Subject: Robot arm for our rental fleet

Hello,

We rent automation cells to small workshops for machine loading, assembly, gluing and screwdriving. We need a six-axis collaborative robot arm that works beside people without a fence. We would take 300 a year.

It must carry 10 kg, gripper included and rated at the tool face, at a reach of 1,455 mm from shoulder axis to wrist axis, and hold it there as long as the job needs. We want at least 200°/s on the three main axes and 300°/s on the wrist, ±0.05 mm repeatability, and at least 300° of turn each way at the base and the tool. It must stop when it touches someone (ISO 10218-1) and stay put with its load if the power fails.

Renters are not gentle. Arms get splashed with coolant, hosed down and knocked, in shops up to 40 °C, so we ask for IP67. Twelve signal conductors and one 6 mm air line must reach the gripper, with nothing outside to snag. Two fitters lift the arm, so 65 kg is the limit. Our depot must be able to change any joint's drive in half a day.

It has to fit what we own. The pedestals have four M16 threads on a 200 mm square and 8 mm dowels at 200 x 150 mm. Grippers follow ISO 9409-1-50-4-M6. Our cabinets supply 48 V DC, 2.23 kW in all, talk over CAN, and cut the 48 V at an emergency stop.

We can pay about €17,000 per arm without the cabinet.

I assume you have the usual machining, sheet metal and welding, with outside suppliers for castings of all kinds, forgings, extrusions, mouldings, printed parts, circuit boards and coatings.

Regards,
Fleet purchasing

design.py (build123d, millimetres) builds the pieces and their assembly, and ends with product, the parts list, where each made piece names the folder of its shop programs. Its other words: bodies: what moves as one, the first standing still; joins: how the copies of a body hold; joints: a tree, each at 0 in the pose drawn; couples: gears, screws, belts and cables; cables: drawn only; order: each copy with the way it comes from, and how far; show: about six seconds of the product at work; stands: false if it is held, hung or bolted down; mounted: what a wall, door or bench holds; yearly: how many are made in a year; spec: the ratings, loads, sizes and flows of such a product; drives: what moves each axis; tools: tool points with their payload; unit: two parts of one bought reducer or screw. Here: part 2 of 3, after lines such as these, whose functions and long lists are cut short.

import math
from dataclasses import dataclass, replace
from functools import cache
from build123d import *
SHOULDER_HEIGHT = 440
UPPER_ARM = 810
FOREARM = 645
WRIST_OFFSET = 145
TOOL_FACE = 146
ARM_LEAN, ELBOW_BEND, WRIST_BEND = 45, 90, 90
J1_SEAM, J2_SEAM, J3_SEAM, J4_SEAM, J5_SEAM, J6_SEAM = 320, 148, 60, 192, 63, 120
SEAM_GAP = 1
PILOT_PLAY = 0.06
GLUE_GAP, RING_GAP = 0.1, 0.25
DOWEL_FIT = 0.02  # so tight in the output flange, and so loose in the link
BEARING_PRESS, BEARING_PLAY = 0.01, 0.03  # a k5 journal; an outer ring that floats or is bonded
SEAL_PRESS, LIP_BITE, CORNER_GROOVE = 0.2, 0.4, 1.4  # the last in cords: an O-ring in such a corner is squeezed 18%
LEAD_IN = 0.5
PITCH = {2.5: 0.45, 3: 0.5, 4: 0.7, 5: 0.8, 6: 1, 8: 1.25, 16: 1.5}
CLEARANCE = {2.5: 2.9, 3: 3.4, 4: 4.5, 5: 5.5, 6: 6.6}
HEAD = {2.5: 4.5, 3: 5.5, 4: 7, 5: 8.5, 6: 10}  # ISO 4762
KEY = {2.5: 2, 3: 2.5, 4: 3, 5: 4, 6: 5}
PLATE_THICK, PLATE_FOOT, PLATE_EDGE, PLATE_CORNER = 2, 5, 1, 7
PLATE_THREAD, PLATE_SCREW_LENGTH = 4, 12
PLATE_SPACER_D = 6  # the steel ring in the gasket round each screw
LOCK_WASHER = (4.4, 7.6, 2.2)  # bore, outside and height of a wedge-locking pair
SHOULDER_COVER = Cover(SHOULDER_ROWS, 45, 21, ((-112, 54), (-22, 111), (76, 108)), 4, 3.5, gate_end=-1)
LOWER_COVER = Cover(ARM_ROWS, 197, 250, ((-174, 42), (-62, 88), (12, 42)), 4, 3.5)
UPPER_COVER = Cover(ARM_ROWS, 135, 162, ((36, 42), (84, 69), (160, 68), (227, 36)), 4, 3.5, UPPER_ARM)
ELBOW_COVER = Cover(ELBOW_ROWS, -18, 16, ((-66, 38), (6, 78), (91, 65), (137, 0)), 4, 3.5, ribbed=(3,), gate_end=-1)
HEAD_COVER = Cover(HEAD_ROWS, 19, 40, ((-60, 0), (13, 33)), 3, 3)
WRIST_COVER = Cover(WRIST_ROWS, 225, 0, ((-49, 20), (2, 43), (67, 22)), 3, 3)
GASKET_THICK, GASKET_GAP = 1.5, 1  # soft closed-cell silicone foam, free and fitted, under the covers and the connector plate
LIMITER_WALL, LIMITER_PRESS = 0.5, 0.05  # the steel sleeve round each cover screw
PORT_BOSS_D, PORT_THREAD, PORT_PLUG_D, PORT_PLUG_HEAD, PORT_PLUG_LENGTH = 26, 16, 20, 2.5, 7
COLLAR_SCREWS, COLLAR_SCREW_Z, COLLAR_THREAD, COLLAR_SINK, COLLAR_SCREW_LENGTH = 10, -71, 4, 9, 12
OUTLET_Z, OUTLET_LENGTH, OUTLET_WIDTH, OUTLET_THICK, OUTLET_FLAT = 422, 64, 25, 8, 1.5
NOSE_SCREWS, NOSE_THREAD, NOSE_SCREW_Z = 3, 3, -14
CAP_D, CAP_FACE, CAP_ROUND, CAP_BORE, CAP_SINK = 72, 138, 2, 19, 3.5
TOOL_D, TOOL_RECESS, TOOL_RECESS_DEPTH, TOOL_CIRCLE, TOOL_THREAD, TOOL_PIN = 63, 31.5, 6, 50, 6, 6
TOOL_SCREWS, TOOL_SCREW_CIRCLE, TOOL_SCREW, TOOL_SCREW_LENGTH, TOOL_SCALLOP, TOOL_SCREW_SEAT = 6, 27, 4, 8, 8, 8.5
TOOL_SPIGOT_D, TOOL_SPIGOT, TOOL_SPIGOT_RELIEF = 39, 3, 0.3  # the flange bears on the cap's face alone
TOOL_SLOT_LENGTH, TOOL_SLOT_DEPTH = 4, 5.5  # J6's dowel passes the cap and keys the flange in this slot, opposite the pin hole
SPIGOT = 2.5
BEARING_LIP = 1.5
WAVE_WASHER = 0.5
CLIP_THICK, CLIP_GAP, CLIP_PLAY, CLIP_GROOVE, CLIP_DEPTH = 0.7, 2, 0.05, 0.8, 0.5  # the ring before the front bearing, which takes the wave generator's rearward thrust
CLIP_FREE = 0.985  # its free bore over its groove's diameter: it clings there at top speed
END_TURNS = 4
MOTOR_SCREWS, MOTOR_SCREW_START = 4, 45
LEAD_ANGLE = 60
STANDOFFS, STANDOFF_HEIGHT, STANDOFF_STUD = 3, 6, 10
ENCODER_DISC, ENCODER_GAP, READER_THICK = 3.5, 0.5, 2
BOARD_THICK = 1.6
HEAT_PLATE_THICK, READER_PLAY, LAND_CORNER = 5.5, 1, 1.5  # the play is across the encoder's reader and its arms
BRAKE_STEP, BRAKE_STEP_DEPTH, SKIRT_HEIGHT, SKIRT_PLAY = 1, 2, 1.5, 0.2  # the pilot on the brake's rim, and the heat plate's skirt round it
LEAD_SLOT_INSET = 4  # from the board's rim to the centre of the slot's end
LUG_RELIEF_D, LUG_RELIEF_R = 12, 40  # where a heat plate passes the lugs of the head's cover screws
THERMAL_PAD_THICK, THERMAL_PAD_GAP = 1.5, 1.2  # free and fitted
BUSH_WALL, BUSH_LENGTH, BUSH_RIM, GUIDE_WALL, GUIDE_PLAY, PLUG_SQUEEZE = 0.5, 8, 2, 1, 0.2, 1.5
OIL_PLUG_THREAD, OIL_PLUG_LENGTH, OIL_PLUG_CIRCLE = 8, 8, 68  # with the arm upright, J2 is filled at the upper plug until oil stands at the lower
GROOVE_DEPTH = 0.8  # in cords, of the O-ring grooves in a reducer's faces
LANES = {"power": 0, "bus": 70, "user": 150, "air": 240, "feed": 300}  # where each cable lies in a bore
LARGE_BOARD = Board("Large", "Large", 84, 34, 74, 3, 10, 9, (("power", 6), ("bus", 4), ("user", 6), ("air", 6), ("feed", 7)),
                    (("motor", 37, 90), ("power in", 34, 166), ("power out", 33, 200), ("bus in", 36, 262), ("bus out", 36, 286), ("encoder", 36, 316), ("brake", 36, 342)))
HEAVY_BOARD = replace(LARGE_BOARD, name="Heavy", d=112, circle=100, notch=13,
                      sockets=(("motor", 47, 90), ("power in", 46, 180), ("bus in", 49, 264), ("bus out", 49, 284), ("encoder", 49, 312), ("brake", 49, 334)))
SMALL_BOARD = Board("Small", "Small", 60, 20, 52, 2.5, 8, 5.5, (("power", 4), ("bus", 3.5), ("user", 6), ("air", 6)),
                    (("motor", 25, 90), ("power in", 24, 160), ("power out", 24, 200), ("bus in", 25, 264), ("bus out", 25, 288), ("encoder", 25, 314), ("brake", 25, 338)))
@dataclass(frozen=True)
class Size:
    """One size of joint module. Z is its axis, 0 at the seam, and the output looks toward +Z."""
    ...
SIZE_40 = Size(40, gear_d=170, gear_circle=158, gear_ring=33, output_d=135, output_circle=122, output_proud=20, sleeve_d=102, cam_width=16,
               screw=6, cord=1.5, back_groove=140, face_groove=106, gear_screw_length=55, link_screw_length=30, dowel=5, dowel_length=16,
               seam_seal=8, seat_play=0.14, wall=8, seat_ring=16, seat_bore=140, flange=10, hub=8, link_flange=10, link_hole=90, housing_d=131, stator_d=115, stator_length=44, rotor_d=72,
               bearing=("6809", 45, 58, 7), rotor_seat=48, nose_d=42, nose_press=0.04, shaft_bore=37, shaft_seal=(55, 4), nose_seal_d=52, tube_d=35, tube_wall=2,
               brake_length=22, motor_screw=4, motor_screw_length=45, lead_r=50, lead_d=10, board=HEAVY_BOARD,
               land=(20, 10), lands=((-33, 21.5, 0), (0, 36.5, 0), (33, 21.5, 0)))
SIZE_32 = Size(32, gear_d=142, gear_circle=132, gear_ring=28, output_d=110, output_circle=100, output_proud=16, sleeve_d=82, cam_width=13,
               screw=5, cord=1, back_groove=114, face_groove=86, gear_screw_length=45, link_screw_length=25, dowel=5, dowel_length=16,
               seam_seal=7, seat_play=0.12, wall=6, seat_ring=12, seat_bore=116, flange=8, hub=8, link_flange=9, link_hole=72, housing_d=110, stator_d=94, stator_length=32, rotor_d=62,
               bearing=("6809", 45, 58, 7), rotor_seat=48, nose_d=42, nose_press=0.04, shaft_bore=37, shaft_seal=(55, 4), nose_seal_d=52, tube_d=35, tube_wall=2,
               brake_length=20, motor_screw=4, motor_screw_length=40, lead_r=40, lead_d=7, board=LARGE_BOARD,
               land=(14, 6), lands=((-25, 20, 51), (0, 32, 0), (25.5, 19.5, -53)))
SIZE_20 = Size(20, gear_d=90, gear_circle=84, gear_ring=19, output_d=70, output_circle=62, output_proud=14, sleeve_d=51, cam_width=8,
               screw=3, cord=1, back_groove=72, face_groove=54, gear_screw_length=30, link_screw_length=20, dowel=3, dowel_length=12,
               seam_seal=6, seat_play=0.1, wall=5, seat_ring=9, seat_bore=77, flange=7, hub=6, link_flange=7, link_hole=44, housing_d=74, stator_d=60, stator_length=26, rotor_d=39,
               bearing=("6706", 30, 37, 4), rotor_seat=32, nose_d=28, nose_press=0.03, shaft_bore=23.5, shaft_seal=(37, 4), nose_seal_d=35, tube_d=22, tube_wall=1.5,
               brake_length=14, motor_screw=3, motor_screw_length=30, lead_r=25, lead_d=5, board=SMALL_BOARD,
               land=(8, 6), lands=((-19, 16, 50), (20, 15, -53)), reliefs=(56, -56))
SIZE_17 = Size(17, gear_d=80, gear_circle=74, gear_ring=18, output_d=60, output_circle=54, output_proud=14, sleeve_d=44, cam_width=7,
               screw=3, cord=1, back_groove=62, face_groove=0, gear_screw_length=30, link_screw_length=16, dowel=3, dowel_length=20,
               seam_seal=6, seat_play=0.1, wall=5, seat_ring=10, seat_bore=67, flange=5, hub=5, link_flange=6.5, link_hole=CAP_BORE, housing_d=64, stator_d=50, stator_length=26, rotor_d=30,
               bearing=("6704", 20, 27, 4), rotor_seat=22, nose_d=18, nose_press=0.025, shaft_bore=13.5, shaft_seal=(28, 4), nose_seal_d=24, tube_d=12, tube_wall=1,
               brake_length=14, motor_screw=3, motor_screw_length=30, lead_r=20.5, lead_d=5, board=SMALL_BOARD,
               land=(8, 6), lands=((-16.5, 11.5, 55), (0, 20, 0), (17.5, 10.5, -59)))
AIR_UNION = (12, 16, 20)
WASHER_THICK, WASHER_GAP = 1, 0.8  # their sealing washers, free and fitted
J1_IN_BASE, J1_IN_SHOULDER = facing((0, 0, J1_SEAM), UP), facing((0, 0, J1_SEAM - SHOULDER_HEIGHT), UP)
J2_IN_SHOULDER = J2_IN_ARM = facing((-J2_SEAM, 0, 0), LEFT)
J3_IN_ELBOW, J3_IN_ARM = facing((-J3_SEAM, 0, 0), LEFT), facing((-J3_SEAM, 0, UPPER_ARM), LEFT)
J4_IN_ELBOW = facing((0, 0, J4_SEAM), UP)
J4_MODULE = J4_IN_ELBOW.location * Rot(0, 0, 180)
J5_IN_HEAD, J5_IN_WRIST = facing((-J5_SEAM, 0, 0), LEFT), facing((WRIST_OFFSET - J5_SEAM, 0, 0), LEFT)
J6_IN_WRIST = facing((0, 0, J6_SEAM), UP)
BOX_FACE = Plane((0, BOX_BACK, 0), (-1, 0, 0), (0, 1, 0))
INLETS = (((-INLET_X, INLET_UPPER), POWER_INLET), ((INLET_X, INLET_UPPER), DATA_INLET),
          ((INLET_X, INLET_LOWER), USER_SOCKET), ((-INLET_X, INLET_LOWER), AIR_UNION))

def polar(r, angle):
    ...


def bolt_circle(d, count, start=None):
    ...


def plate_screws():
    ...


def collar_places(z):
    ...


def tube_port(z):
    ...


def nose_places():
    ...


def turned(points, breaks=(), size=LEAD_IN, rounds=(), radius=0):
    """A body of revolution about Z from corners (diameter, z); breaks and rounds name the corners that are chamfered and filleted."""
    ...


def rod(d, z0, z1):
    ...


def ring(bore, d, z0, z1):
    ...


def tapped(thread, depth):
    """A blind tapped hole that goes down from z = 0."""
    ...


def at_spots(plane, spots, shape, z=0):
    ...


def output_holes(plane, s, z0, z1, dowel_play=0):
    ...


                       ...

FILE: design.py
def make_output_cap():
    s, face = SIZE_17, CAP_FACE - J6_SEAM
    floor = face - TOOL_SPIGOT - TOOL_SPIGOT_RELIEF
    with BuildPart() as cap:
        add(turned([(s.output_d, SEAM_GAP), (CAP_D, SEAM_GAP), (CAP_D, face), (TOOL_SPIGOT_D, face), (TOOL_SPIGOT_D, floor), (CAP_BORE, floor), (CAP_BORE, s.flange_face),
                    (s.output_d, s.flange_face)], breaks=(0, 1, 3, 6), rounds=[2], radius=CAP_ROUND))
        add(output_holes(Plane.XY, s, s.flange_face, face, DOWEL_FIT), mode=Mode.SUBTRACT)
        add(at_spots(Plane.XY, bolt_circle(s.output_circle, s.output_screws), rod(HEAD[s.screw] + 0.5, face - CAP_SINK, face)), mode=Mode.SUBTRACT)
        add(at_spots(Plane.XY, bolt_circle(TOOL_SCREW_CIRCLE, TOOL_SCREWS), rod(TOOL_SCREW, s.flange_face, floor)), mode=Mode.SUBTRACT)
    return cap.part


def make_tool_flange():
    """Its screws lie below the floor of the recess, which leaves all its depth to the tool's spigot."""
    top = TOOL_FACE - CAP_FACE
    floor, spigot = top - TOOL_RECESS_DEPTH, TOOL_SPIGOT_D - PILOT_PLAY
    with BuildPart() as flange:
        add(turned([(0, -TOOL_SPIGOT), (spigot, -TOOL_SPIGOT), (spigot, 0), (TOOL_D, 0), (TOOL_D, top), (TOOL_RECESS, top), (TOOL_RECESS, floor), (0, floor)], breaks=(1, 3, 4, 5)))
        add(at_spots(Plane.XY, bolt_circle(TOOL_CIRCLE, 4), rod(TOOL_THREAD, 0, top)), mode=Mode.SUBTRACT)
        add(at_spots(Plane.XY, [(TOOL_CIRCLE / 2, 0)], rod(TOOL_PIN, 0, top)), mode=Mode.SUBTRACT)
        for d, z in ((TOOL_SCALLOP, top - TOOL_SCREW_SEAT), (CLEARANCE[TOOL_SCREW], -TOOL_SPIGOT)):
            add(at_spots(Plane.XY, bolt_circle(TOOL_SCREW_CIRCLE, TOOL_SCREWS), rod(d, z, top)), mode=Mode.SUBTRACT)
        with BuildSketch():
            with Locations((-SIZE_17.output_circle / 2, 0)):
                SlotOverall(TOOL_SLOT_LENGTH, SIZE_17.dowel + DOWEL_FIT)
        extrude(amount=TOOL_SLOT_DEPTH, mode=Mode.SUBTRACT)
    return flange.part


# ================================================================ joint modules: made pieces
def motor_spots(s): return bolt_circle(s.motor_circle, MOTOR_SCREWS, MOTOR_SCREW_START)
def standoff_spots(board): return bolt_circle(board.circle, STANDOFFS, 0)
def oil_spots(s): return bolt_circle(OIL_PLUG_CIRCLE, 2, 0) if s is SIZE_40 else []
def motor_tap_depth(s): return math.ceil(s.motor_screw_length - (s.housing_end - s.heat_plate_back)) + 2
def land_places(s): return [Pos(x, y) * Rot(0, 0, turn) for x, y, turn in s.lands]
def relief_spots(s): return [polar(LUG_RELIEF_R, angle) for angle in s.reliefs]


def motor_housing(s):
    pilot, spigot, hub, lip, bore = s.gear_d - s.seat_play, s.sleeve_bore - PILOT_PLAY, s.bearing_d + 8, s.seat + s.bearing_width, s.bearing_d + BEARING_PLAY
    with BuildPart() as housing:
        add(turned([(s.stator_d, s.housing_end), (s.housing_d, s.housing_end), (s.housing_d, s.seat), (pilot, s.seat), (pilot, s.gear_back),
                    (spigot, s.gear_back), (spigot, s.gear_back + SPIGOT), (hub, s.gear_back + SPIGOT), (hub, s.hub_front), (s.shaft_seal[0], s.hub_front),
                    (s.shaft_seal[0], lip + BEARING_LIP), (s.lip_bore, lip + BEARING_LIP), (s.lip_bore, lip), (bore, lip), (bore, s.seat),
                    (s.stator_d - 4, s.seat), (s.stator_d - 4, s.stator_front), (s.stator_d, s.stator_front)], breaks=(0, 1, 3, 4, 6, 8, 9, 14)))
        add(at_spots(Plane.XY, bolt_circle(s.gear_circle, s.gear_screws), rod(CLEARANCE[s.screw], s.seat, s.gear_back)), mode=Mode.SUBTRACT)
        add(at_spots(Plane.XY, motor_spots(s), Rot(180, 0, 0) * tapped(s.motor_screw, motor_tap_depth(s)), s.housing_end), mode=Mode.SUBTRACT)
    return housing.part


def bearing_plate(s):
    spigot, front, floor, bore = s.stator_d - PILOT_PLAY, s.housing_end + SPIGOT, s.rear_bearing - WAVE_WASHER, s.bearing_d + BEARING_PLAY
    with BuildPart() as plate:
        add(turned([(s.lip_bore, s.plate_back), (s.housing_d, s.plate_back), (s.housing_d, s.housing_end), (spigot, s.housing_end), (spigot, front),
                    (bore, front), (bore, floor), (s.lip_bore, floor)], breaks=(0, 1, 4, 5)))
        add(at_spots(Plane.XY, motor_spots(s), rod(CLEARANCE[s.motor_screw], s.plate_back, front)), mode=Mode.SUBTRACT)
        add(at_spots(Plane.XY, [polar(s.lead_r, LEAD_ANGLE)], rod(s.lead_d, s.plate_back, front)), mode=Mode.SUBTRACT)
    return plate.part


def heat_plate_slots(s):
    """End and width of the slots that run out from the bore: one for each arm of the reader, and one for the leads."""
    return [*((end, s.reader_foot + READER_PLAY) for end in standoff_spots(s.board)), (polar(s.board.d / 2 - LEAD_SLOT_INSET, LEAD_ANGLE), s.board.notch)]


def heat_plate_body(s, rib_d=0):
    """The turned ring; with rib_d, it still has the rib that its lands are milled from."""
    bore, skirt, end = s.reader_d + READER_PLAY, s.brake_pilot + SKIRT_PLAY, s.brake_back + SKIRT_HEIGHT
    back = [(rib_d, s.heat_plate_back), (rib_d, s.land_face), (bore, s.land_face)] if rib_d else [(bore, s.heat_plate_back)]
    return turned([(bore, s.brake_back), (skirt, s.brake_back), (skirt, end), (s.housing_d, end), (s.housing_d, s.heat_plate_back), *back], breaks=(0, 2, 4), size=0.3)


def heat_plate(s):
    """Its lands take the bridge's heat from the board's underside, through soft pads. The motor screws clamp it, the brake's steel body
    and the bearing plate onto the motor housing, with thermal paste on each face; the housing passes the heat on to the casting."""
    with BuildPart() as plate:
        add(heat_plate_body(s))
        with BuildSketch(Plane.XY.offset(s.land_face)):
            with Locations(land_places(s)):
                RectangleRounded(*s.land, LAND_CORNER)
        extrude(amount=s.heat_plate_back - s.land_face)
        with BuildSketch(Plane.XY.offset(s.heat_plate_back)):
            with Locations(motor_spots(s)):
                Circle(CLEARANCE[s.motor_screw] / 2)
            for (x, y), width in heat_plate_slots(s):
                SlotCenterPoint((x / 2, y / 2), (x, y), width)
            for spot in relief_spots(s):
                with Locations(spot):
                    Circle(LUG_RELIEF_D / 2)
        extrude(amount=HEAT_PLATE_THICK + SKIRT_HEIGHT, mode=Mode.SUBTRACT)
    return plate.part


def rotor_shaft(s):
    nose, journal = s.nose_d + s.nose_press, s.journal + BEARING_PRESS
    collar, rotor_stop, rear = s.rotor_seat + 3, s.stator_front - END_TURNS, s.rear_bearing + s.bearing_width
    root, z0, z1 = s.clip_groove
    with BuildPart() as shaft:
        add(turned([(s.shaft_bore, s.shaft_end), (nose, s.shaft_end), (nose, s.plate_back), (journal, s.plate_back), (journal, rear), (s.rotor_seat, rear),
                    (s.rotor_seat, rotor_stop), (collar, rotor_stop), (collar, s.stator_front), (s.rotor_seat, s.stator_front), (s.rotor_seat, s.seat),
                    (journal, s.seat), (journal, s.cam_back), (nose, s.cam_back), (nose, s.shaft_nose), (s.shaft_bore, s.shaft_nose)], breaks=(0, 1, 3, 12, 14, 15)))
        add(ring(root, collar, z0, z1), mode=Mode.SUBTRACT)
    return shaft.part


def output_flange(s):
    pilot, spigot, back, hub, top = s.output_d - s.seat_play, s.spline_bore - PILOT_PLAY, s.output_face - SPIGOT, s.tube_d + 6, s.flange_face + s.hub
    floor, seat = s.shaft_nose + LEAD_IN, s.tube_d + GLUE_GAP
    corner = [(pilot, s.output_face)] if s is SIZE_17 else [(s.output_d - 2 * s.groove, s.output_face), (pilot, s.output_face + s.groove - s.seat_play / 2)]
    with BuildPart() as flange:
        add(turned([(pilot, s.flange_face), (hub, s.flange_face), (hub, top), (s.tube_bore, top), (s.tube_bore, s.tube_front), (seat, s.tube_front), (seat, floor),
                    (s.nose_seal_d, floor), (s.nose_seal_d, back), (spigot, back), (spigot, s.output_face), *corner], breaks=(0, 2, 3, 6, 8, 9)))
        add(output_holes(Plane.XY, s, s.output_face, s.flange_face, -DOWEL_FIT) + at_spots(Plane.XY, oil_spots(s), rod(OIL_PLUG_THREAD, back, s.flange_face)), mode=Mode.SUBTRACT)
    return flange.part


def output_tube(s):
    return turned([(s.tube_bore, s.tube_end), (s.tube_d, s.tube_end), (s.tube_d, s.tube_front), (s.tube_bore, s.tube_front)], breaks=(0, 1, 2, 3), size=0.3)


def drive_board(board):
    """It lies with its parts away from the motor, so its Y is the module's -Y."""
    with BuildPart() as bare:
        with BuildSketch():
            Circle(board.d / 2)
            Circle(board.hole / 2, mode=Mode.SUBTRACT)
            with Locations(polar(board.d / 2 - 1, -LEAD_ANGLE)):
                Circle(board.notch / 2, mode=Mode.SUBTRACT)
            with Locations(standoff_spots(board)):
                Circle(board.screw / 2 + 0.1, mode=Mode.SUBTRACT)
        extrude(amount=BOARD_THICK)
    return bare.part


def make_motor_housing_40(): return motor_housing(SIZE_40)
def make_motor_housing_32(): return motor_housing(SIZE_32)
def make_motor_housing_20(): return motor_housing(SIZE_20)
def make_motor_housing_17(): return motor_housing(SIZE_17)
def make_bearing_plate_40(): return bearing_plate(SIZE_40)
def make_bearing_plate_32(): return bearing_plate(SIZE_32)
def make_bearing_plate_20(): return bearing_plate(SIZE_20)
def make_bearing_plate_17(): return bearing_plate(SIZE_17)
def make_heat_plate_40(): return heat_plate(SIZE_40)
def make_heat_plate_32(): return heat_plate(SIZE_32)
def make_heat_plate_20(): return heat_plate(SIZE_20)
def make_heat_plate_17(): return heat_plate(SIZE_17)
def make_rotor_shaft_40(): return rotor_shaft(SIZE_40)
def make_rotor_shaft_32(): return rotor_shaft(SIZE_32)
def make_rotor_shaft_20(): return rotor_shaft(SIZE_20)
def make_rotor_shaft_17(): return rotor_shaft(SIZE_17)
def make_output_flange_40(): return output_flange(SIZE_40)
def make_output_flange_32(): return output_flange(SIZE_32)
def make_output_flange_20(): return output_flange(SIZE_20)
def make_output_flange_17(): return output_flange(SIZE_17)
def make_output_tube_40(): return output_tube(SIZE_40)
def make_output_tube_32(): return output_tube(SIZE_32)
def make_output_tube_20(): return output_tube(SIZE_20)
def make_output_tube_17(): return output_tube(SIZE_17)
def make_heavy_drive_board(): return drive_board(HEAVY_BOARD)
def make_large_drive_board(): return drive_board(LARGE_BOARD)
def make_small_drive_board(): return drive_board(SMALL_BOARD)


# ================================================================ joint modules: bought pieces
def raceway(s, d):  # the crossed rollers are one V rib
    middle = (s.gear_front + s.gear_back + 3) / 2
    return [(d, middle + s.screw), (d + 2 * s.screw, middle), (d, middle - s.screw)]


def flexspline(s):
    """The flexspline with the outer race of the crossed roller bearing."""
    d, race, lip = s.gear_d - s.seat_play, s.output_d, s.cam_front + 0.5
    with BuildPart() as unit:
        add(turned([(s.sleeve_bore, s.gear_back), (d, s.gear_back), (d, s.gear_front), (race, s.gear_front), *raceway(s, race), (race, s.gear_back + 2),
                    (s.sleeve_d, s.gear_back + 2), (s.sleeve_d, lip), (s.sleeve_bore, lip)], breaks=[1]))
        add(at_spots(Plane.XY, bolt_circle(s.gear_circle, s.gear_screws), rod(CLEARANCE[s.screw], s.gear_back, s.gear_front)), mode=Mode.SUBTRACT)
        add(ring(s.back_groove, s.back_groove + 2 * s.groove, s.gear_back, s.gear_back + GROOVE_DEPTH * s.cord), mode=Mode.SUBTRACT)
    return unit.part


def spline_tap_depth(s): return 2 * s.screw + 2


def circular_spline(s):
    """The circular spline with the inner race of the crossed roller bearing."""
    back, d = s.gear_back + 3, s.output_d - s.seat_play
    with BuildPart() as unit:
        add(turned([(s.spline_bore, back), (d, back), *raceway(s, d)[::-1], (d, s.output_face), (s.spline_bore, s.output_face)],
                   breaks=[-1], size=LEAD_IN if s.face_groove else s.groove))
        if s.face_groove:
            add(ring(s.face_groove, s.face_groove + 2 * s.groove, s.output_face - GROOVE_DEPTH * s.cord, s.output_face), mode=Mode.SUBTRACT)
        add(at_spots(Plane.XY, bolt_circle(s.output_circle, s.output_screws), rod(s.screw, 0, -spline_tap_depth(s)), s.output_face), mode=Mode.SUBTRACT)
    return unit.part


def wave_generator(s): return ring(s.nose_d, s.sleeve_bore - 0.1, s.cam_back, s.cam_front)  # its oval, its bearing and the splines' teeth are round rings


def stator(s):
    """An iron stack with its end turns."""
    d, bore, front, back = s.stator_d - GLUE_GAP, s.rotor_d + 1, s.stator_front, s.stator_front - s.stator_length
    return turned([(bore, back + END_TURNS), (bore + 3, back), (d - 4, back), (d, back + END_TURNS), (d, front), (bore + 3, front), (bore, front - END_TURNS)])


def rotor(s): return ring(s.rotor_seat + GLUE_GAP, s.rotor_d, s.stator_front - s.stator_length + END_TURNS, s.stator_front - END_TURNS)
def ball_row(s, d): return [(d, s.bearing_width / 4), (d + s.bearing_width / 2, s.bearing_width / 2), (d, 3 * s.bearing_width / 4)]  # the balls are one rib
def inner_ring(s): return turned([(s.journal, 0), (s.race_d, 0), *ball_row(s, s.race_d), (s.race_d, s.bearing_width), (s.journal, s.bearing_width)])

def outer_ring(s): return turned([(s.race_d + 0.1, 0), (s.bearing_d, 0), (s.bearing_d, s.bearing_width), (s.race_d + 0.1, s.bearing_width),
                                  *ball_row(s, s.race_d + 0.1)[::-1]], breaks=(1, 2), size=0.3)
def wave_washer(s): return ring(s.lip_bore, s.bearing_d - 0.5, 0, WAVE_WASHER)  # drawn flat at its fitted height


def retaining_ring(s):
    with BuildPart() as clip:
        with BuildSketch():
            Circle(s.clip_d / 2)
            Circle(s.clip_groove[0] / 2, mode=Mode.SUBTRACT)
            Rectangle(s.clip_d, CLIP_GAP, align=(Align.MIN, Align.CENTER), mode=Mode.SUBTRACT)
        extrude(amount=CLIP_THICK)
    return clip.part


def lip_seal(bore, d, width):
    """A rotary shaft seal at its free sizes, its lip at z = 0."""
    leg, bore, d = min((d - bore) / 4, 3), bore - LIP_BITE, d + SEAL_PRESS
    return turned([(bore, 0), (bore + leg, 0), (bore + leg, width * 0.6), (d - leg, width * 0.6), (d - leg, 0), (d, 0), (d, width), (bore + leg / 2, width), (bore, width / 3)])


def two_lip_seal(bore, d, width):
    """Two lips back to back, at their free sizes: the inner one keeps the grease in, and water presses the outer one shut."""
    leg, bore, d = min((d - bore) / 4, 3), bore - LIP_BITE, d + SEAL_PRESS
    half = [(bore, width / 6), (bore, 0), (bore + leg, 0), (bore + leg, width / 3), (d - leg, width / 3), (d - leg, 0), (d, 0)]
    return turned([*half, *((across, width - z) for across, z in half[::-1]), (bore + leg / 2, width / 2)])


def brake_disc_d(s): return 2 * s.lead_r - s.lead_d - 3


def brake_magnet(s):
    """Magnet, springs, armature and counter plate of a brake that closes without power, in a closed steel body with a pilot on its back."""
    bore, pocket, step = s.nose_d + 5, brake_disc_d(s) + 1, s.brake_back + BRAKE_STEP_DEPTH
    with BuildPart() as unit:
        add(turned([(bore, s.brake_back), (s.brake_pilot, s.brake_back), (s.brake_pilot, step), (s.housing_d, step), (s.housing_d, s.plate_back), (bore, s.plate_back),
                    (bore, s.plate_back - 2), (pocket, s.plate_back - 2), (pocket, s.plate_back - 5), (bore, s.plate_back - 5)]))
        add(at_spots(Plane.XY, motor_spots(s), rod(CLEARANCE[s.motor_screw], s.brake_back, s.plate_back)), mode=Mode.SUBTRACT)
        add(at_spots(Plane.XY, [polar(s.lead_r, LEAD_ANGLE)], rod(s.lead_d, s.brake_back, s.plate_back)), mode=Mode.SUBTRACT)
        add(at_spots(Plane.XY, standoff_spots(s.board), rod(s.board.screw, 0, STANDOFF_HEIGHT), s.brake_back), mode=Mode.SUBTRACT)
    return unit.part


def brake_disc(s):
    hub, front, back = s.nose_d + 4, s.plate_back - 2.1, s.plate_back - 4.9
    return turned([(s.nose_d, s.brake_back + 2), (hub, s.brake_back + 2), (hub, back), (brake_disc_d(s), back), (brake_disc_d(s), front), (hub, front),
                   (hub, s.plate_back), (s.nose_d, s.plate_back)])


def encoder_reader(s):
    """The read head between the two magnetic rings, on three feet."""
    foot = s.reader_foot
    with BuildPart() as unit:
        with BuildSketch(Plane.XY.offset(s.reader_back)):
            Circle(s.reader_d / 2)
            with PolarLocations(s.board.circle / 4, STANDOFFS):
                SlotCenterToCenter(s.board.circle / 2, foot)
            Circle(s.tube_d / 2 + GUIDE_WALL, mode=Mode.SUBTRACT)
        extrude(amount=READER_THICK)
        add(at_spots(Plane.XY, standoff_spots(s.board), rod(foot, s.reader_back, s.brake_back)))
        add(at_spots(Plane.XY, standoff_spots(s.board), rod(CLEARANCE[s.board.screw], s.reader_back, s.brake_back)), mode=Mode.SUBTRACT)
    return unit.part


def motor_encoder_ring(s): return ring(s.nose_d + GLUE_GAP, s.nose_d + 12, s.shaft_end, s.shaft_end + ENCODER_DISC)
def output_encoder_ring(s): return ring(s.tube_d + GLUE_GAP, s.nose_d + 12, s.tube_end, s.tube_end + ENCODER_DISC)
def lead_sleeve(s): return ring(s.lead_d - 2 * BUSH_WALL, s.lead_d + SEAL_PRESS, s.brake_back, s.housing_end + SPIGOT)


def thermal_pad(s):
    """At its free thickness. It insulates, and its tacky side sticks to the land."""
    with BuildPart() as sheet:
        with BuildSketch():
            RectangleRounded(*s.land, LAND_CORNER)
        extrude(amount=-THERMAL_PAD_THICK)
    return sheet.part


def tube_guide(s):
    """It carries the rear end of the output tube, and so centres the output ring on the reader."""
    return ring(s.tube_d + GUIDE_PLAY, s.tube_d + 2 * GUIDE_WALL - PILOT_PLAY, s.reader_back, s.reader_back + READER_THICK)


def cable_bush(s):
    """It keeps the cables off the mouth of the hollow shaft."""
    top, d, bore, rim = s.flange_face + s.hub, s.tube_bore - GLUE_GAP, s.tube_bore - 2 * BUSH_WALL, s.tube_bore + 2 * BUSH_RIM
    return turned([(bore, top - BUSH_LENGTH), (d, top - BUSH_LENGTH), (d, top), (rim, top), (rim, top + 1), (bore, top + 1)], rounds=[5], radius=0.8)


def shaft_plug(s):
    """No cable passes the last joint, whose hollow shaft is shut against water from the tool face."""
    top, d, rim = s.flange_face + s.hub, s.tube_bore + PLUG_SQUEEZE, s.tube_bore + 2 * BUSH_RIM
    return turned([(0, top - BUSH_LENGTH), (d, top - BUSH_LENGTH), (d, top), (rim, top), (rim, top + 1), (0, top + 1)], breaks=[1])


def o_ring_centre(s):
    """One ring in the corner of spline, output flange and link seals all three. J6's bolts are wet, so its ring lies inside them."""
    inset = s.groove * (1 - math.sqrt(0.5))
    return (s.spline_bore / 2 + inset, s.output_face - inset) if s is SIZE_17 else (s.output_d / 2 - inset, s.output_face + inset)


def reducer_rings(s):
    """More rings keep a reducer's oil or grease from the bolts on each side of it: by side, the name and the centre of the cord."""
    sunk = GROOVE_DEPTH * s.cord / 2
    grooves = {"Housing": (s.back_groove, s.gear_back + sunk), "Flange": (s.face_groove, s.output_face - sunk)}
    return {side: (f"{side} oil ring" if s is SIZE_40 else f"{side} grease ring {s.name}", ((bore + s.groove) / 2, z)) for side, (bore, z) in grooves.items() if bore}


def o_ring(s, centre=None):
    with BuildPart() as seal:
        with BuildSketch(Plane.XZ):
            with Locations(centre or o_ring_centre(s)):
                Circle(s.cord / 2)
        revolve(axis=Axis.Z)
    return seal.part


def grommet(b):
    """It sits in a board's hole and grips the cables, so that a joint's twist ends here and not at the plugs."""
    groove, back = b.hole + 2 * SEAL_PRESS, -BOARD_THICK
    with BuildPart() as rubber:
        add(turned([(0, back - 2), (b.hole, back - 2), (b.hole + 1.4, back), (groove, back), (groove, 0), (b.hole + 3, 0), (b.hole + 3, 1), (0, 1)]))
        for kind, d in b.cables:  # the slits from the rim to these holes are left out
            with Locations(polar(b.lane_r, LANES[kind])):
                Hole(d / 2)
    return rubber.part


def standoff(thread):
    with BuildPart() as post:
        with BuildSketch():
            RegularPolygon(thread / 2 + 1, 6, major_radius=False)
        extrude(amount=STANDOFF_HEIGHT)
        add(rod(thread, 0, -STANDOFF_STUD))
        add(rod(thread, 1, STANDOFF_HEIGHT), mode=Mode.SUBTRACT)
    return post.part


# ================================================================ screws, pins and fittings
def with_socket(blank, across, top, depth):
    with BuildPart() as screw:
        add(blank)
        with BuildSketch(Plane.XY.offset(top)):
            RegularPolygon(across / 2, 6, major_radius=False)
        extrude(amount=-depth, mode=Mode.SUBTRACT)
    return screw.part


@cache
def cap_screw(d, length):
    return with_socket(turned([(0, -length), (d, -length), (d, 0), (HEAD[d], 0), (HEAD[d], d), (0, d)], breaks=(1, 4), size=d / 10), KEY[d], d, 0.55 * d)


def button_screw(d, length):
    head, high = 1.9 * d, 0.55 * d
    return with_socket(turned([(0, -length), (d, -length), (d, 0), (head, 0), (head, 0.3), (1.5 * d, 0.7 * high), (0.8 * d, high), (0, high)]), 2.5, high, d / 3)


def countersunk_screw(d, length):
    head = 2.24 * d
    return with_socket(turned([(0, -length), (d, -length), (d, (d - head) / 2), (head, 0), (0, 0)]), 0.625 * d, 0, d / 2)


def set_screw(d, length): return with_socket(turned([(0, -length), (d, -length), (d, 0), (0, 0)], breaks=[1], size=d / 10), d / 2, 0, 0.4 * length)
def lock_washer(): return ring(*LOCK_WASHER[:2], 0, LOCK_WASHER[2])
def plate_spacer(): return ring(CLEARANCE[PLATE_THREAD], PLATE_SPACER_D, 0, GASKET_GAP)
def dowel(s): return turned([(0, 0), (s.dowel, 0), (s.dowel, s.dowel_length), (0, s.dowel_length)], breaks=(1, 2), size=s.dowel / 10)


def port_plug():
    with BuildPart() as plug:
        add(turned([(0, -PORT_PLUG_LENGTH), (PORT_THREAD, -PORT_PLUG_LENGTH), (PORT_THREAD, 0), (PORT_PLUG_D, 0), (PORT_PLUG_D, PORT_PLUG_HEAD), (0, PORT_PLUG_HEAD)], breaks=(1, 4)))
        with Locations((0, 0, PORT_PLUG_HEAD)):
            Box(PORT_PLUG_D - 6, 2, 3, mode=Mode.SUBTRACT)
    return plug.part


FITTING_SHANK, FITTING_HEX, NUT_THICK, FITTING_PITCH = 10, 4, 3, 1.5


def fitting(unit, bore):
    """A panel socket or air union: threaded shank, hexagon, and the barrel that the plug or tube goes into."""
    shank, across, height = unit
    with BuildPart() as body:
        with BuildSketch():
            RegularPolygon(across / 2, 6, major_radius=False)
        extrude(amount=FITTING_HEX)
        add(turned([(0, -FITTING_SHANK), (shank, -FITTING_SHANK), (shank, height), (0, height)], breaks=(1, 2)))
        add(rod(bore, height if unit != AIR_UNION else -FITTING_SHANK, height / 2 if unit != AIR_UNION else height), mode=Mode.SUBTRACT)
    return body.part


def sealing_washer(unit): return ring(*unit[:2], 0, WASHER_THICK)


def lock_nut(unit):
    with BuildPart() as nut:
        with BuildSketch():
            RegularPolygon(unit[1] / 2, 6, major_radius=False)
            Circle(unit[0] / 2, mode=Mode.SUBTRACT)
        extrude(amount=-NUT_THICK)
    return nut.part


AT_SHOULDER = Pos(0, 0, SHOULDER_HEIGHT)
AT_ARM = AT_SHOULDER * Rot(-ARM_LEAN, 0, 0)
AT_ELBOW = AT_ARM * Pos(0, 0, UPPER_ARM) * Rot(ELBOW_BEND, 0, 0)
AT_HEAD = AT_ELBOW * Pos(0, 0, FOREARM)
AT_WRIST = AT_HEAD * Pos(-WRIST_OFFSET, 0, 0) * Rot(WRIST_BEND, 0, 0)
AT_PLATE = BOX_FACE.location * Pos(0, 0, GASKET_GAP)
AT_OUTLET = AT_ELBOW * tube_port(OUTLET_Z).location
FLIP = Rot(180, 0, 0)


@dataclass(frozen=True)
class Drive:
    """One axis: its module, the link that holds it and the link that it turns."""
    name: str
    size: Size
    holder: str
    turns: str
    fixed: Location
    output: Location
    ratio: int
    speed: int
    rated: int
    peak: int
    travel: tuple = (-360, 360)


# Rated torque is the motor's through the reducer at 75%, but J4's and J5's are set lower; the peak is what the board's peak current gives, within the reducer's own limit.
# Top speed asks 4040 rpm of a size 32 reducer (4800 allowed on grease), 4860 of a size 20 (6500) and 6120 of the size 17 (7300).
# J2 asks 4210 rpm, so its size 40 runs in oil (5600 allowed), not in grease (4000). 10 kg at full reach take 84% of its rated torque.
# The ranges are the controller's, which also keeps the arm off the floor and the wrist off the upper arm.
# Beside people it caps the speed too, at a value that must be measured before release.
ELBOW_TRAVEL = 165  # to each side of the straight arm
J1 = Drive("J1", SIZE_32, "base", "shoulder", J1_IN_BASE.location, AT_SHOULDER * J1_IN_SHOULDER.location, 100, 240, 178, 390)
J2 = Drive("J2", SIZE_40, "shoulder", "upper arm", AT_SHOULDER * J2_IN_SHOULDER.location, AT_ARM * J2_IN_ARM.location, 100, 250, 450, 700)
J3 = Drive("J3", SIZE_32, "elbow", "upper arm", AT_ELBOW * J3_IN_ELBOW.location, AT_ARM * J3_IN_ARM.location, 100, 240, 178, 390,
           (ELBOW_BEND - ELBOW_TRAVEL, ELBOW_BEND + ELBOW_TRAVEL))
J4 = Drive("J4", SIZE_20, "elbow", "forearm", AT_ELBOW * J4_MODULE, AT_ELBOW * J4_IN_ELBOW.location, 80, 360, 44, 96)
J5 = Drive("J5", SIZE_20, "forearm", "wrist", AT_HEAD * J5_IN_HEAD.location, AT_WRIST * J5_IN_WRIST.location, 80, 360, 44, 96)
J6 = Drive("J6", SIZE_17, "wrist", "tool", AT_WRIST * J6_IN_WRIST.location, AT_WRIST * J6_IN_WRIST.location * Rot(0, 0, 180), 50, 720, 21, 44)
DRIVES = (J1, J2, J3, J4, J5, J6)
COVERS = {"Shoulder": (SHOULDER_COVER, AT_SHOULDER, "shoulder"), "Lower arm": (LOWER_COVER, AT_ARM, "upper arm"), "Upper arm": (UPPER_COVER, AT_ARM, "upper arm"),
          "Elbow": (ELBOW_COVER, AT_ELBOW, "elbow"), "Head": (HEAD_COVER, AT_HEAD, "forearm"), "Wrist": (WRIST_COVER, AT_WRIST, "wrist")}


def of_size(s): return [j for j in DRIVES if j.size is s]
def fixed(s, piece, z=0): return [j.fixed * Pos(0, 0, z) * piece for j in of_size(s)]
def turning(s, piece, z=0): return [j.output * Pos(0, 0, z) * piece for j in of_size(s)]
def bearings(s, piece): return [j.fixed * Pos(0, 0, z) * piece for j in of_size(s) for z in (s.seat, s.rear_bearing)]
def gear_screws(s): return [j.fixed * Pos(x, y, s.gear_front) * cap_screw(s.screw, s.gear_screw_length) for j in of_size(s) for x, y in bolt_circle(s.gear_circle, s.gear_screws)]
def link_screws(s): return [j.output * Pos(x, y, s.link_back) * cap_screw(s.screw, s.link_screw_length) for j in of_size(s) for x, y in bolt_circle(s.output_circle, s.output_screws)]
def motor_screws(s): return [j.fixed * Pos(x, y, s.heat_plate_back) * FLIP * cap_screw(s.motor_screw, s.motor_screw_length) for j in of_size(s) for x, y in motor_spots(s)]
def wave_washers(s): return fixed(s, wave_washer(s), s.rear_bearing - WAVE_WASHER)
def retaining_rings(s): return fixed(s, retaining_ring(s), s.seat + s.bearing_width)
def shaft_seals(s): return [j.fixed * Pos(0, 0, s.hub_front) * FLIP * lip_seal(s.journal, *s.shaft_seal) for j in of_size(s)]
def nose_seals(s): return turning(s, lip_seal(s.nose_d, s.nose_seal_d, s.seal_width), s.output_face - SPIGOT)
def seam_seals(s): return fixed(s, two_lip_seal(s.output_d - s.seat_play, s.gear_d, s.seam_seal), -s.seam_seal - LEAD_IN)
def housing_rings(s): return fixed(s, o_ring(s, reducer_rings(s)["Housing"][1]))
def flange_rings(s): return turning(s, o_ring(s, reducer_rings(s)["Flange"][1]))
def lead_sleeves(s): return [j.fixed * Pos(*polar(s.lead_r, LEAD_ANGLE)) * lead_sleeve(s) for j in of_size(s)]
def thermal_pads(s): return [j.fixed * Pos(0, 0, s.land_face) * place * thermal_pad(s) for j in of_size(s) for place in land_places(s)]
def dowels(s): return [j.output * Pos(s.output_circle / 2, 0, s.output_face) * dowel(s) for j in of_size(s)]
def with_board(board): return [j for j in DRIVES if j.size.board is board]
def with_kit(board): return [j for j in DRIVES if j.size.board.kit == board.kit]
def on_posts(board, piece, lift): return [j.fixed * Pos(x, y, j.size.reader_back - lift) * FLIP * piece for j in with_kit(board) for x, y in standoff_spots(j.size.board)]
def grommets(board): return [j.fixed * Pos(0, 0, j.size.board_face) * grommet(board) for j in with_kit(board) if j is not J6]
def board_place(j): return j.fixed * Pos(0, 0, j.size.board_face) * FLIP
def on_seam(name, z): return COVERS[name][1] * COVERS[name][0].plane.location * Pos(0, 0, z)
def inlet(k, z=PLATE_THICK + WASHER_GAP): return AT_PLATE * Pos(*INLETS[k][0], z)
def under_inlet(k): return inlet(k, PLATE_THICK + (WASHER_GAP - WASHER_THICK) / 2)


def cover_limiters(thread):
    """Each stands on the casting and takes its screw's pull, so that the plastic can't creep and the gasket keeps its squeeze."""
    sleeve = lambda c: turned([(CLEARANCE[thread], 0), (limiter_d(thread) + LIMITER_PRESS, 0), (limiter_d(thread) + LIMITER_PRESS, GASKET_GAP + c.seat),
                               (CLEARANCE[thread], GASKET_GAP + c.seat)], breaks=(2,), size=LIMITER_WALL / 2)
    return [on_seam(name, 0) * Pos(t, y) * sleeve(c) for name, (c, _, _) in COVERS.items() if c.thread == thread for t, y in c.spots]


def cover_screws(thread):
    return [on_seam(name, GASKET_GAP + c.seat) * Pos(t, y) * cap_screw(thread, c.screw_length) for name, (c, _, _) in COVERS.items() if c.thread == thread for t, y in c.spots]


# ================================================================ what the pieces are, how they hold and go together
WHITE, RED = "#f2f2f2 paint", "#c81e1e paint"
# Reducer, motor and brake of each size: grams of the reducer; motor watts, N m, top rpm and grams; brake N m and grams
RATINGS = {40: (5100, 1400, 6, 4400, 1650, 10, 900), 32: (2940, 650, 2.4, 4100, 820, 4, 600), 20: (810, 180, 0.9, 4900, 280, 1.5, 200), 17: (570, 100, 0.55, 6200, 190, 1, 150)}


def made(name, material, finish, **more):
    return {name: {"folder": name.lower().replace(" ", "_"), "material": material, "finish": finish, **more}}


def thread(male, d, z0, z1, x=0, y=0, pitch=None):
    return {"male": male, "d": d, "pitch": pitch or PITCH[d], "from": [x, y, z0], "to": [x, y, z1]}


def screw(name, d, length, finish="blackened steel"):
    return {name: {"bought": f"ISO4762 M{d}x{length}", "finish": finish}}


def sealing_ring(name, s, centre):
    return {name: {"bought": f"O-ring {math.floor(2 * centre[0] - s.cord)} x {s.cord}", "material": "rubber NBR", "finish": "black rubber"}}


def unit(name, parts, material="steel", finish="steel"):
    return {part: {"bought": name, "material": material, "finish": finish, "grams": round(grams, 1)} for part, grams in parts.items()}


def module_pieces(j):
    s, n = j.size, j.size.name
    gear, watts, torque, rpm, motor, holding, brake = RATINGS[n]
    pieces = {
        **made(f"Motor housing {n}", "aluminium 6061-T6", "aluminium"), **made(f"Bearing plate {n}", "aluminium 6061-T6", "aluminium"),
        **made(f"Rotor shaft {n}", "alloy steel 42CrMo4", "steel"), **made(f"Output flange {n}", "aluminium 7075-T6", "aluminium"),
        **made(f"Output tube {n}", "aluminium 6061-T6", "aluminium"), **made(f"Heat plate {n}", "aluminium 6061-T6", "aluminium"),
        **unit(f"strain wave reducer SHG-{n}-{j.ratio}-2SO with crossed roller bearing" + (", oil lubricated" if j is J2 else ""),
               {f"Flexspline {n}": 0.48 * gear, f"Circular spline {n}": 0.42 * gear, f"Wave generator {n}": 0.1 * gear}),
        **unit(f"frameless servo motor {s.stator_d} x {s.stator_length}, 48 V {watts} W {torque} N m, to {rpm} rpm", {f"Stator {n}": 0.75 * motor, f"Rotor {n}": 0.25 * motor}, finish="copper"),
        **unit(f"spring-applied brake 24 V 8 W {holding} N m", {f"Brake magnet {n}": 0.88 * brake, f"Brake disc {n}": 0.12 * brake}, finish="blackened steel"),
        **unit(f"dual magnetic ring encoder 3.3 V, 19 bit, size {n}", {f"Encoder reader {n}": n / 2, f"Motor encoder ring {n}": n / 2, f"Output encoder ring {n}": n}, finish="dark grey plastic"),
        **{f"Bearing {side} ring {n}": {"bought": f"ball bearing {s.bearing[0]}-2RS", "material": "steel", "finish": "steel"} for side in ("inner", "outer")},
        f"Wave washer {n}": {"bought": f"wave washer {s.lip_bore} x {s.bearing_d - 0.5}, free height 1.5", "material": "spring steel", "finish": "blackened steel"},
        f"Retaining ring {n}": {"bought": f"flat wire snap ring {s.clip_groove[0]:g} x {s.clip_d} x {CLIP_THICK}, free bore {CLIP_FREE * s.clip_groove[0]:.1f}, for a {s.journal} mm shaft",
                                "material": "spring steel", "finish": "blackened steel", "flexible": True},
        f"Lead sleeve {n}": {"bought": f"silicone grommet sleeve {s.lead_d} x {BUSH_WALL}", "material": "silicone", "finish": "black rubber"},
        f"Thermal pad {n}": {"bought": f"soft thermal gap pad {s.land[0]} x {s.land[1]} x {THERMAL_PAD_THICK}, 5 W/mK, insulating", "material": "silicone", "finish": "light grey rubber"},
        f"Tube guide {n}": {"bought": f"nylon plain bearing ring {s.tube_d} x {s.tube_d + 2 * GUIDE_WALL} x {READER_THICK}", "material": "PA6", "finish": "white plastic"},
        **sealing_ring(f"O-ring {n}", s, o_ring_centre(s)),
        f"Dowel {n}": {"bought": f"ISO2338 {s.dowel}x{s.dowel_length}"},
        **screw(f"Gear screw {n}", s.screw, s.gear_screw_length), **screw(f"Link screw {n}", s.screw, s.link_screw_length), **screw(f"Motor screw {n}", s.motor_screw, s.motor_screw_length)}
    for name, sizes in (("Shaft", (s.journal, *s.shaft_seal)), ("Nose", (s.nose_d, s.nose_seal_d, s.seal_width))):
        pieces[f"{name} seal {n}"] = {"bought": "rotary shaft seal {} x {} x {}".format(*sizes), "material": "rubber FKM", "finish": "black rubber"}
    pieces[f"Seam seal {n}"] = {"bought": f"rotary lip seal {s.output_d} x {s.gear_d} x {s.seam_seal} with two opposed lips, sold lathe-cut to size", "material": "rubber NBR", "finish": "black rubber"}
    for name, centre in reducer_rings(s).values():
        pieces |= sealing_ring(name, s, centre)
    if j is J2:
        pieces["Oil plug"] = {"bought": f"ISO4026 M{OIL_PLUG_THREAD}x{OIL_PLUG_LENGTH}", "finish": "blackened steel"}
    if j is J6:
        pieces["Shaft plug"] = {"bought": f"sealing plug for a {s.tube_bore:g} mm hole", "material": "rubber NBR", "finish": "black rubber"}
    else:
        pieces[f"Cable bush {n}"] = {"bought": f"flanged cable bush for a {s.tube_bore:g} mm hole", "material": "PA6", "finish": "black plastic"}
    pieces[f"Circular spline {n}"]["threads"] = [thread(False, s.screw, s.output_face, s.output_face - spline_tap_depth(s), x, y) for x, y in bolt_circle(s.output_circle, s.output_screws)]
    pieces[f"Brake magnet {n}"]["threads"] = [thread(False, s.board.screw, s.brake_back, s.brake_back + STANDOFF_HEIGHT, x, y) for x, y in standoff_spots(s.board)]
    return pieces


def board_pieces(b):
    return {**made(f"{b.name} drive board", "FR4", "green"), **screw(f"{b.kit} board screw", b.screw, 6, "zinc steel"),
            f"{b.kit} grommet": {"bought": f"split grommet for a {b.hole} mm hole and {len(b.cables)} cables", "material": "rubber NBR", "finish": "black rubber"},
            f"{b.kit} standoff": {"bought": f"hexagon standoff M{b.screw} x {STANDOFF_HEIGHT}, male and female", "material": "brass", "finish": "brass",
                                 "threads": [thread(True, b.screw, 0, -STANDOFF_STUD), thread(False, b.screw, STANDOFF_HEIGHT, 1)]}}


def fitting_pieces(name, sold_as, sizes):
    plated = {"material": "brass", "finish": "nickel"}
    return {name: {"bought": sold_as, **plated, "threads": [thread(True, sizes[0], 0, -FITTING_SHANK, pitch=FITTING_PITCH)]},
            f"{name} washer": {"bought": f"sealing washer {sizes[0]} x {sizes[1]} x {WASHER_THICK}", "material": "rubber EPDM", "finish": "black rubber"},
            f"{name} nut": {"bought": f"lock nut M{sizes[0]}x{FITTING_PITCH}", **plated, "threads": [thread(False, sizes[0], 0, -NUT_THICK, pitch=FITTING_PITCH)]}}


def run(name, first, count):
    return [f"{name}-{first + k}" for k in range(count)]


def module_copies(j):
    """The copies of one joint."""
    s, k, b, m = j.size, of_size(j.size).index(j), j.size.board.kit, with_kit(j.size.board).index(j)
    counts = {"Bearing inner ring": 2, "Bearing outer ring": 2, "Gear screw": s.gear_screws, "Link screw": s.output_screws, "Motor screw": MOTOR_SCREWS, "Thermal pad": len(s.lands)}
    singles = ("Motor housing", "Bearing plate", "Rotor shaft", "Output flange", "Output tube", "Stator", "Rotor", "Brake magnet", "Brake disc", "Encoder reader",
               "Motor encoder ring", "Output encoder ring", "Wave washer", "Retaining ring", "Shaft seal", "Nose seal", "Seam seal", "Dowel", "Lead sleeve", "Tube guide", "O-ring", "Heat plate",
               "Flexspline", "Circular spline", "Wave generator")
    copies = {name: f"{name} {s.name}-{k + 1}" for name in singles}
    copies |= {name: run(f"{name} {s.name}", k * count + 1, count) for name, count in counts.items()}
    copies |= {"Mouth": "Shaft plug-1", "Grommet": []} if j is J6 else {"Mouth": f"Cable bush {s.name}-{k + 1}", "Grommet": [f"{b} grommet-{m + 1}"]}
    copies |= {"Oil plug": run("Oil plug", 1, len(oil_spots(s))), "Flange ring": []} | {f"{side} ring": run(name, k + 1, 1) for side, (name, _) in reducer_rings(s).items()}
    return copies | {"Board": f"{s.board.name} drive board-{with_board(s.board).index(j) + 1}",
                     "Standoff": run(f"{b} standoff", m * STANDOFFS + 1, STANDOFFS), "Board screw": run(f"{b} board screw", m * STANDOFFS + 1, STANDOFFS)}


def listed(copies, *names):
    return [c for name in names for c in ([copies[name]] if isinstance(copies[name], str) else copies[name])]


def cover_copies(name):
    cover = COVERS[name][0]
    before = sum(len(c.spots) for c, _, _ in list(COVERS.values())[:list(COVERS).index(name)] if c.thread == cover.thread)
    return [f"{name} gasket-1"], [f"{name} cover-1"], *(run(f"Cover {part} M{cover.thread}", before + 1, len(cover.spots)) for part in ("limiter", "screw"))


def point(place, x=0, y=0, z=0): return [round(v, 3) for v in (place * Pos(x, y, z)).position]
def way(place, x=0, y=0, z=1): return [round(v, 6) for v in (place * Pos(x, y, z)).position - place.position]
def put(copies, place, travel, side=1): return {"put": [copies] if isinstance(copies, str) else copies, "from": way(place, z=side), "travel": travel}


CASTING = {"base": "Base-1", "shoulder": "Shoulder-1", "elbow": "Elbow-1", "forearm": "Head-1", "wrist": "Wrist-1"}


def bodies():
    plate = ["Connector plate-1", "Plate gasket-1", *(copy for part in ("spacer", "lock washer", "screw") for copy in run(f"Plate {part}", 1, len(plate_screws())))]
    inlets = [f"{name}{part}-1" for name in ("Power inlet", "Data inlet", "User socket", "Air union") for part in ("", " washer", " nut")]
    links = {"base": ["Base-1", "Base ring-1", *plate, *inlets], "shoulder": ["Shoulder-1", *run("Port plug", 1, 2)], "upper arm": ["Upper arm-1"],
             "elbow": ["Elbow-1", "Elbow ring-1", *run("Port plug", 3, 2)],
             "forearm": ["Forearm tube-1", "Forearm flange-1", "Outlet pad-1", "Collar gasket-1", "Head-1", "User socket-2", "Air union-2", *run("Collar screw", 1, COLLAR_SCREWS), *run("Head plug", 1, 2)],
             "wrist": ["Wrist-1", "Wrist ring-1", "Nose ring-1", *run("Nose screw", 1, NOSE_SCREWS)], "tool": ["Output cap-1", "Tool flange-1", *run("Tool screw", 1, TOOL_SCREWS)]}
    for name, (_, _, body) in COVERS.items():
        links[body] += sum(cover_copies(name), [])
    for j in DRIVES:
        c = module_copies(j)
        links[j.holder] += listed(c, "Motor housing", "Bearing plate", "Flexspline", "Stator", "Brake magnet", "Encoder reader", "Bearing outer ring", "Wave washer",
                                  "Shaft seal", "Seam seal", "Lead sleeve", "Tube guide", "Housing ring", "Gear screw", "Motor screw", "Heat plate", "Thermal pad", "Board", "Grommet", "Standoff", "Board screw")
        links[j.turns] += listed(c, "Circular spline", "Output flange", "Output tube", "Output encoder ring", "Nose seal", "O-ring", "Flange ring", "Oil plug", "Mouth", "Dowel", "Link screw")
        links[f"{j.name} rotor"] = listed(c, "Rotor shaft", "Rotor", "Wave generator", "Brake disc", "Motor encoder ring", "Bearing inner ring", "Retaining ring")
    return links


def module_joins(j):
    c = module_copies(j)
    pairs = [("Stator", "Motor housing", "glue"), ("Rotor", "Rotor shaft", "glue"), ("Output tube", "Output flange", "glue"), ("Output encoder ring", "Output tube", "glue"),
             ("Wave generator", "Rotor shaft", "press"), ("Brake disc", "Rotor shaft", "press"), ("Motor encoder ring", "Rotor shaft", "glue"), ("Lead sleeve", "Bearing plate", "press"),
             ("Shaft seal", "Motor housing", "press"), ("Nose seal", "Output flange", "press"), ("Dowel", "Output flange", "press"), ("Tube guide", "Encoder reader", "glue"),
             ("Mouth", "Output tube", "press" if j is J6 else "glue")]
    return [*([c[a], c[b], how] for a, b, how in pairs), *([race, c["Rotor shaft"], "press"] for race in c["Bearing inner ring"]),
            [c["Bearing outer ring"][0], c["Motor housing"], "glue"], [c["Seam seal"], CASTING[j.holder], "press"], *([part, c["Board"], "press"] for part in c["Grommet"]),
            *([part, c["Heat plate"], "glue"] for part in c["Thermal pad"])]


def hinges(j):
    """The joint and its rotor. J3's module rides in the link that it turns."""
    parent, child = (j.turns, j.holder) if j is J3 else (j.holder, j.turns)
    line = {"type": "hinge", "at": point(j.fixed), "axis": way(j.fixed)}
    return [{"name": j.name, "on": parent, "moves": child, **line, "range": list(j.travel)}, {"name": f"{j.name} rotor", "on": j.holder, "moves": f"{j.name} rotor", **line}]


def module_steps(j):
    """A joint module is built and run in on the bench, then goes into its casting from the seam side."""
    c, s, f = module_copies(j), j.size, j.fixed
    front, rear = (lambda copies, travel=170: put(copies, f, travel)), (lambda copies, travel=170: put(copies, f, travel, -1))
    races = list(zip(c["Bearing inner ring"], c["Bearing outer ring"]))
    if_any = lambda name: [front(c[name], 50)] if c[name] else []
    steps = [{"put": [c["Motor housing"]]}, rear(c["Stator"]),
             {"group": f"{j.name} rotor", "steps": [{"put": [c["Rotor shaft"]]}, rear(c["Rotor"]), rear(list(races[1])), front(list(races[0])), front(c["Retaining ring"], 60)]},
             rear(f"@{j.name} rotor"), rear(c["Wave washer"]), rear(c["Bearing plate"]), rear(listed(c, "Brake magnet", "Brake disc")), rear(c["Heat plate"]), rear(c["Motor screw"]), rear(c["Lead sleeve"]),
             front(c["Shaft seal"]), front(c["Housing ring"], 50), front(listed(c, "Flexspline", "Circular spline", "Wave generator")), *if_any("Flange ring"), front(c["O-ring"], 50),
             {"group": f"{j.name} output", "steps": [{"put": [c["Output flange"]]}, rear(c["Output tube"]), rear(c["Nose seal"]), front(c["Dowel"]), front(c["Mouth"])]},
             front(f"@{j.name} output", 200), *if_any("Oil plug"),
             rear(c["Motor encoder ring"]), rear(c["Encoder reader"]), rear(c["Tube guide"]), rear(c["Output encoder ring"]), rear(c["Standoff"]), rear(c["Thermal pad"]),
             {"group": f"{j.name} board", "steps": [{"put": [c["Board"]]}, *(front(part, 20) for part in c["Grommet"])]} if c["Grommet"] else None,
             rear(f"@{j.name} board" if c["Grommet"] else c["Board"]), rear(c["Board screw"])]
    return [{"group": f"{j.name} module", "steps": [step for step in steps if step]}, front(f"@{j.name} module", 200), front(c["Gear screw"], 100), front(c["Seam seal"], 50)]


def link_steps(j, copy, side=1):
    """A link is bolted to a module's output through the opening of its cover; J3's screws come in round the bend of the upper arm."""
    screws = module_copies(j)["Link screw"]
    round_the_bend = {"put": screws, "path": [way(j.fixed, z=100), way(on_seam("Upper arm", 0), z=130)]}
    return [put(copy, j.fixed, 60, side), round_the_bend if j is J3 else put(screws, j.fixed, j.size.link_screw_length + 10)]


def flank_steps(name, first, at):
    return [{"put": [f"{name}-{first + k}"], "from": way(at, 0, side, 0), "travel": 30} for k, side in enumerate((1, -1))]


def cover_steps(name):
    """The limiters are pressed into a cover from its rim side, on the bench."""
    seal, cover, limiters, screws = cover_copies(name)
    seam = on_seam(name, 0)
    return [{"group": f"{name} cap", "steps": [{"put": cover}, put(limiters, seam, 10, -1)]}, *(put(copies, seam, 120) for copies in (seal, f"@{name} cap", screws))]

def order():
    names = ("Power inlet", "Data inlet", "User socket", "Air union")
    plate = [{"put": ["Connector plate-1"]}, *(put([f"{n}{part}-1" for n in names], AT_PLATE, 30, side) for part, side in ((" washer", 1), ("", 1), (" nut", -1)))]
    elbow = [{"put": ["Elbow-1"]}, *flank_steps("Port plug", 3, AT_ELBOW), *module_steps(J3), *module_steps(J4), put("Elbow ring-1", AT_ELBOW, 100)]
    forearm = [{"put": ["Forearm tube-1"]}, put("Forearm flange-1", AT_ELBOW, 60, -1), put("Outlet pad-1", AT_OUTLET, 20), put(["User socket-2", "Air union-2"], AT_OUTLET, 30)]
    nose = [put(f"Nose screw-{k + 1}", J6.fixed * place.location, 15) for k, place in enumerate(nose_places())]
    collar = [put(f"Collar screw-{k + 1}", AT_HEAD * place.location, 30) for k, place in enumerate(collar_places(COLLAR_SCREW_Z))]
    return [{"put": ["Base-1"]}, *module_steps(J1), put("Base ring-1", J1.fixed, 60), *link_steps(J1, "Shoulder-1"), *flank_steps("Port plug", 1, AT_SHOULDER),
            *module_steps(J2), *link_steps(J2, "Upper arm-1"), {"group": "elbow", "steps": elbow}, *link_steps(J3, "@elbow", -1),
            {"group": "forearm", "steps": forearm}, *link_steps(J4, "@forearm"), put("Collar gasket-1", AT_HEAD, 20), put("Head-1", AT_HEAD, 40), *collar, *flank_steps("Head plug", 1, AT_HEAD),
            *module_steps(J5), *link_steps(J5, "Wrist-1"), *module_steps(J6), put("Wrist ring-1", J6.fixed, 80), put("Nose ring-1", J6.fixed, 60), *nose,
            *link_steps(J6, "Output cap-1"), put("Tool flange-1", J6.fixed, 20), put(run("Tool screw", 1, TOOL_SCREWS), J6.fixed, 30),
            put("Plate gasket-1", AT_PLATE, 20), put(run("Plate spacer", 1, len(plate_screws())), AT_PLATE, 20), {"group": "plate", "steps": plate}, put("@plate", AT_PLATE, 40),
            *(put(run(name, 1, len(plate_screws())), AT_PLATE, 30) for name in ("Plate lock washer", "Plate screw")),
            *(step for name in COVERS for step in cover_steps(name))]


# Supply rails, all from the 220 V cabinet, which fuses each feed, burns the braking energy, and whose stop button and safety relay cut the 48 V:
# the drives lose their torque and the brakes close.
#   48 V, 2.23 kW: Power inlet -> three feeds, each on its own pair of 25 A poles: J1's board (14 A), J2's board (16 A, and 25 A while it lifts),
#   and J3's, which passes it on to J4, J5 and J6 (17 A). The controller holds the mean power of J2, J3 and J5 to 750, 400 and 150 W,
#   and all feeds together to 46 A at any time.
#   Earth: a core of each power cable ends in a ring under a board screw, and so reaches brake, motor housing and casting.
#   12 V, 0.15 A (gate drivers) and 3.3 V, 0.15 A (controller, bus, encoder): made on each board from its 48 V.
#   Motor: the board's three half bridges -> motor lead -> stator; 48 A and 75 A peak on J2's heavy board, 16 A and 35 A on a large one, 8 A and 16 A on a small one.
#   J2's winding gives 0.125 N m/A, and 45 V at 4210 rpm: it reaches 250 deg/s with its full field, and its feed lifts rated torque at 100 deg/s.
#   J1 and J3 weaken their field over the last tenth of their speed.
#   Brake: the board's brake switch, pulsed to 24 V -> brake lead -> magnet. Encoder: reader -> encoder lead -> the board's SPI socket.
#   Heat: a thermistor beside each bridge goes to the board's controller, which has J2's brake take over a hold from 105 C, slows the arm from 110 C, and at 120 C stops it and closes the brakes.
#   CAN bus and stop line: Data inlet -> J1 -> J2 -> J3 -> J4 -> J5 -> J6, bus in to bus out. The cabinet terminates the bus at one end, and J6's board, with its solder jumper closed, at the other.
#   The bus cable has no ground core: its screen passes from plug to plug and is earthed in the cabinet alone, and the signals return by the feeds.
# Each cable is a loose bundle of fine PTFE wires with slack to twist a turn each way, drawn taut as one round cord without its plugs and earth ring
BEND = 3.2  # bend radius, in cable diameters
ELBOW_CROSSING, HEAD_LOOP_X, ARM_RUN_X, SHOULDER_LOOP_X, FEED_LOOP = 68, 53, -228, 60, 54


def spot(body, place, x, y, z): return body, (place * Pos(x, y, z)).position
def lane(j, kind): return polar(j.size.board.lane_r, LANES[kind])
def socket(j, name, lift=0): return spot(j.holder, j.fixed, *polar(*j.size.board.socket(name)), j.size.board_face - BOARD_THICK - lift)
def behind(j, kind, lift): return spot(j.holder, j.fixed, *lane(j, kind), j.size.board_face - BOARD_THICK - lift)
def ahead(j, kind, z): return spot(j.turns, j.fixed, *lane(j, kind), z)


def moved(corner, place, **to):
    """The same corner, with some of its coordinates in a link set anew."""
    own = (place.inverse() * Pos(corner[1])).position
    return spot(corner[0], place, to.get("x", own.X), to.get("y", own.Y), to.get("z", own.Z))


def cable(d, finish, *corners):
    """A cable along straights, rounded at each corner."""
    legs = [b[1] - a[1] for a, b in zip(corners, corners[1:])]
    through = [(*corners[0], legs[0])]
    for k, (body, corner) in enumerate(corners[1:-1]):
        before, after = legs[k], legs[k + 1]
        wanted = BEND * d * math.tan(math.radians(before.get_angle(after)) / 2)
        cut = min(max(wanted, 2 * d), before.length * (0.49 if k else 0.95), after.length * (0.49 if k + 2 < len(legs) else 0.95))
        through += [(body, corner - before.normalized() * cut, before), (body, corner + after.normalized() * cut, after)]
    through.append((*corners[-1], legs[-1]))
    return {"d": d, "finish": finish, "through": [[body, [round(v, 2) for v in at], [round(v, 4) for v in leg.normalized()]] for body, at, leg in through]}
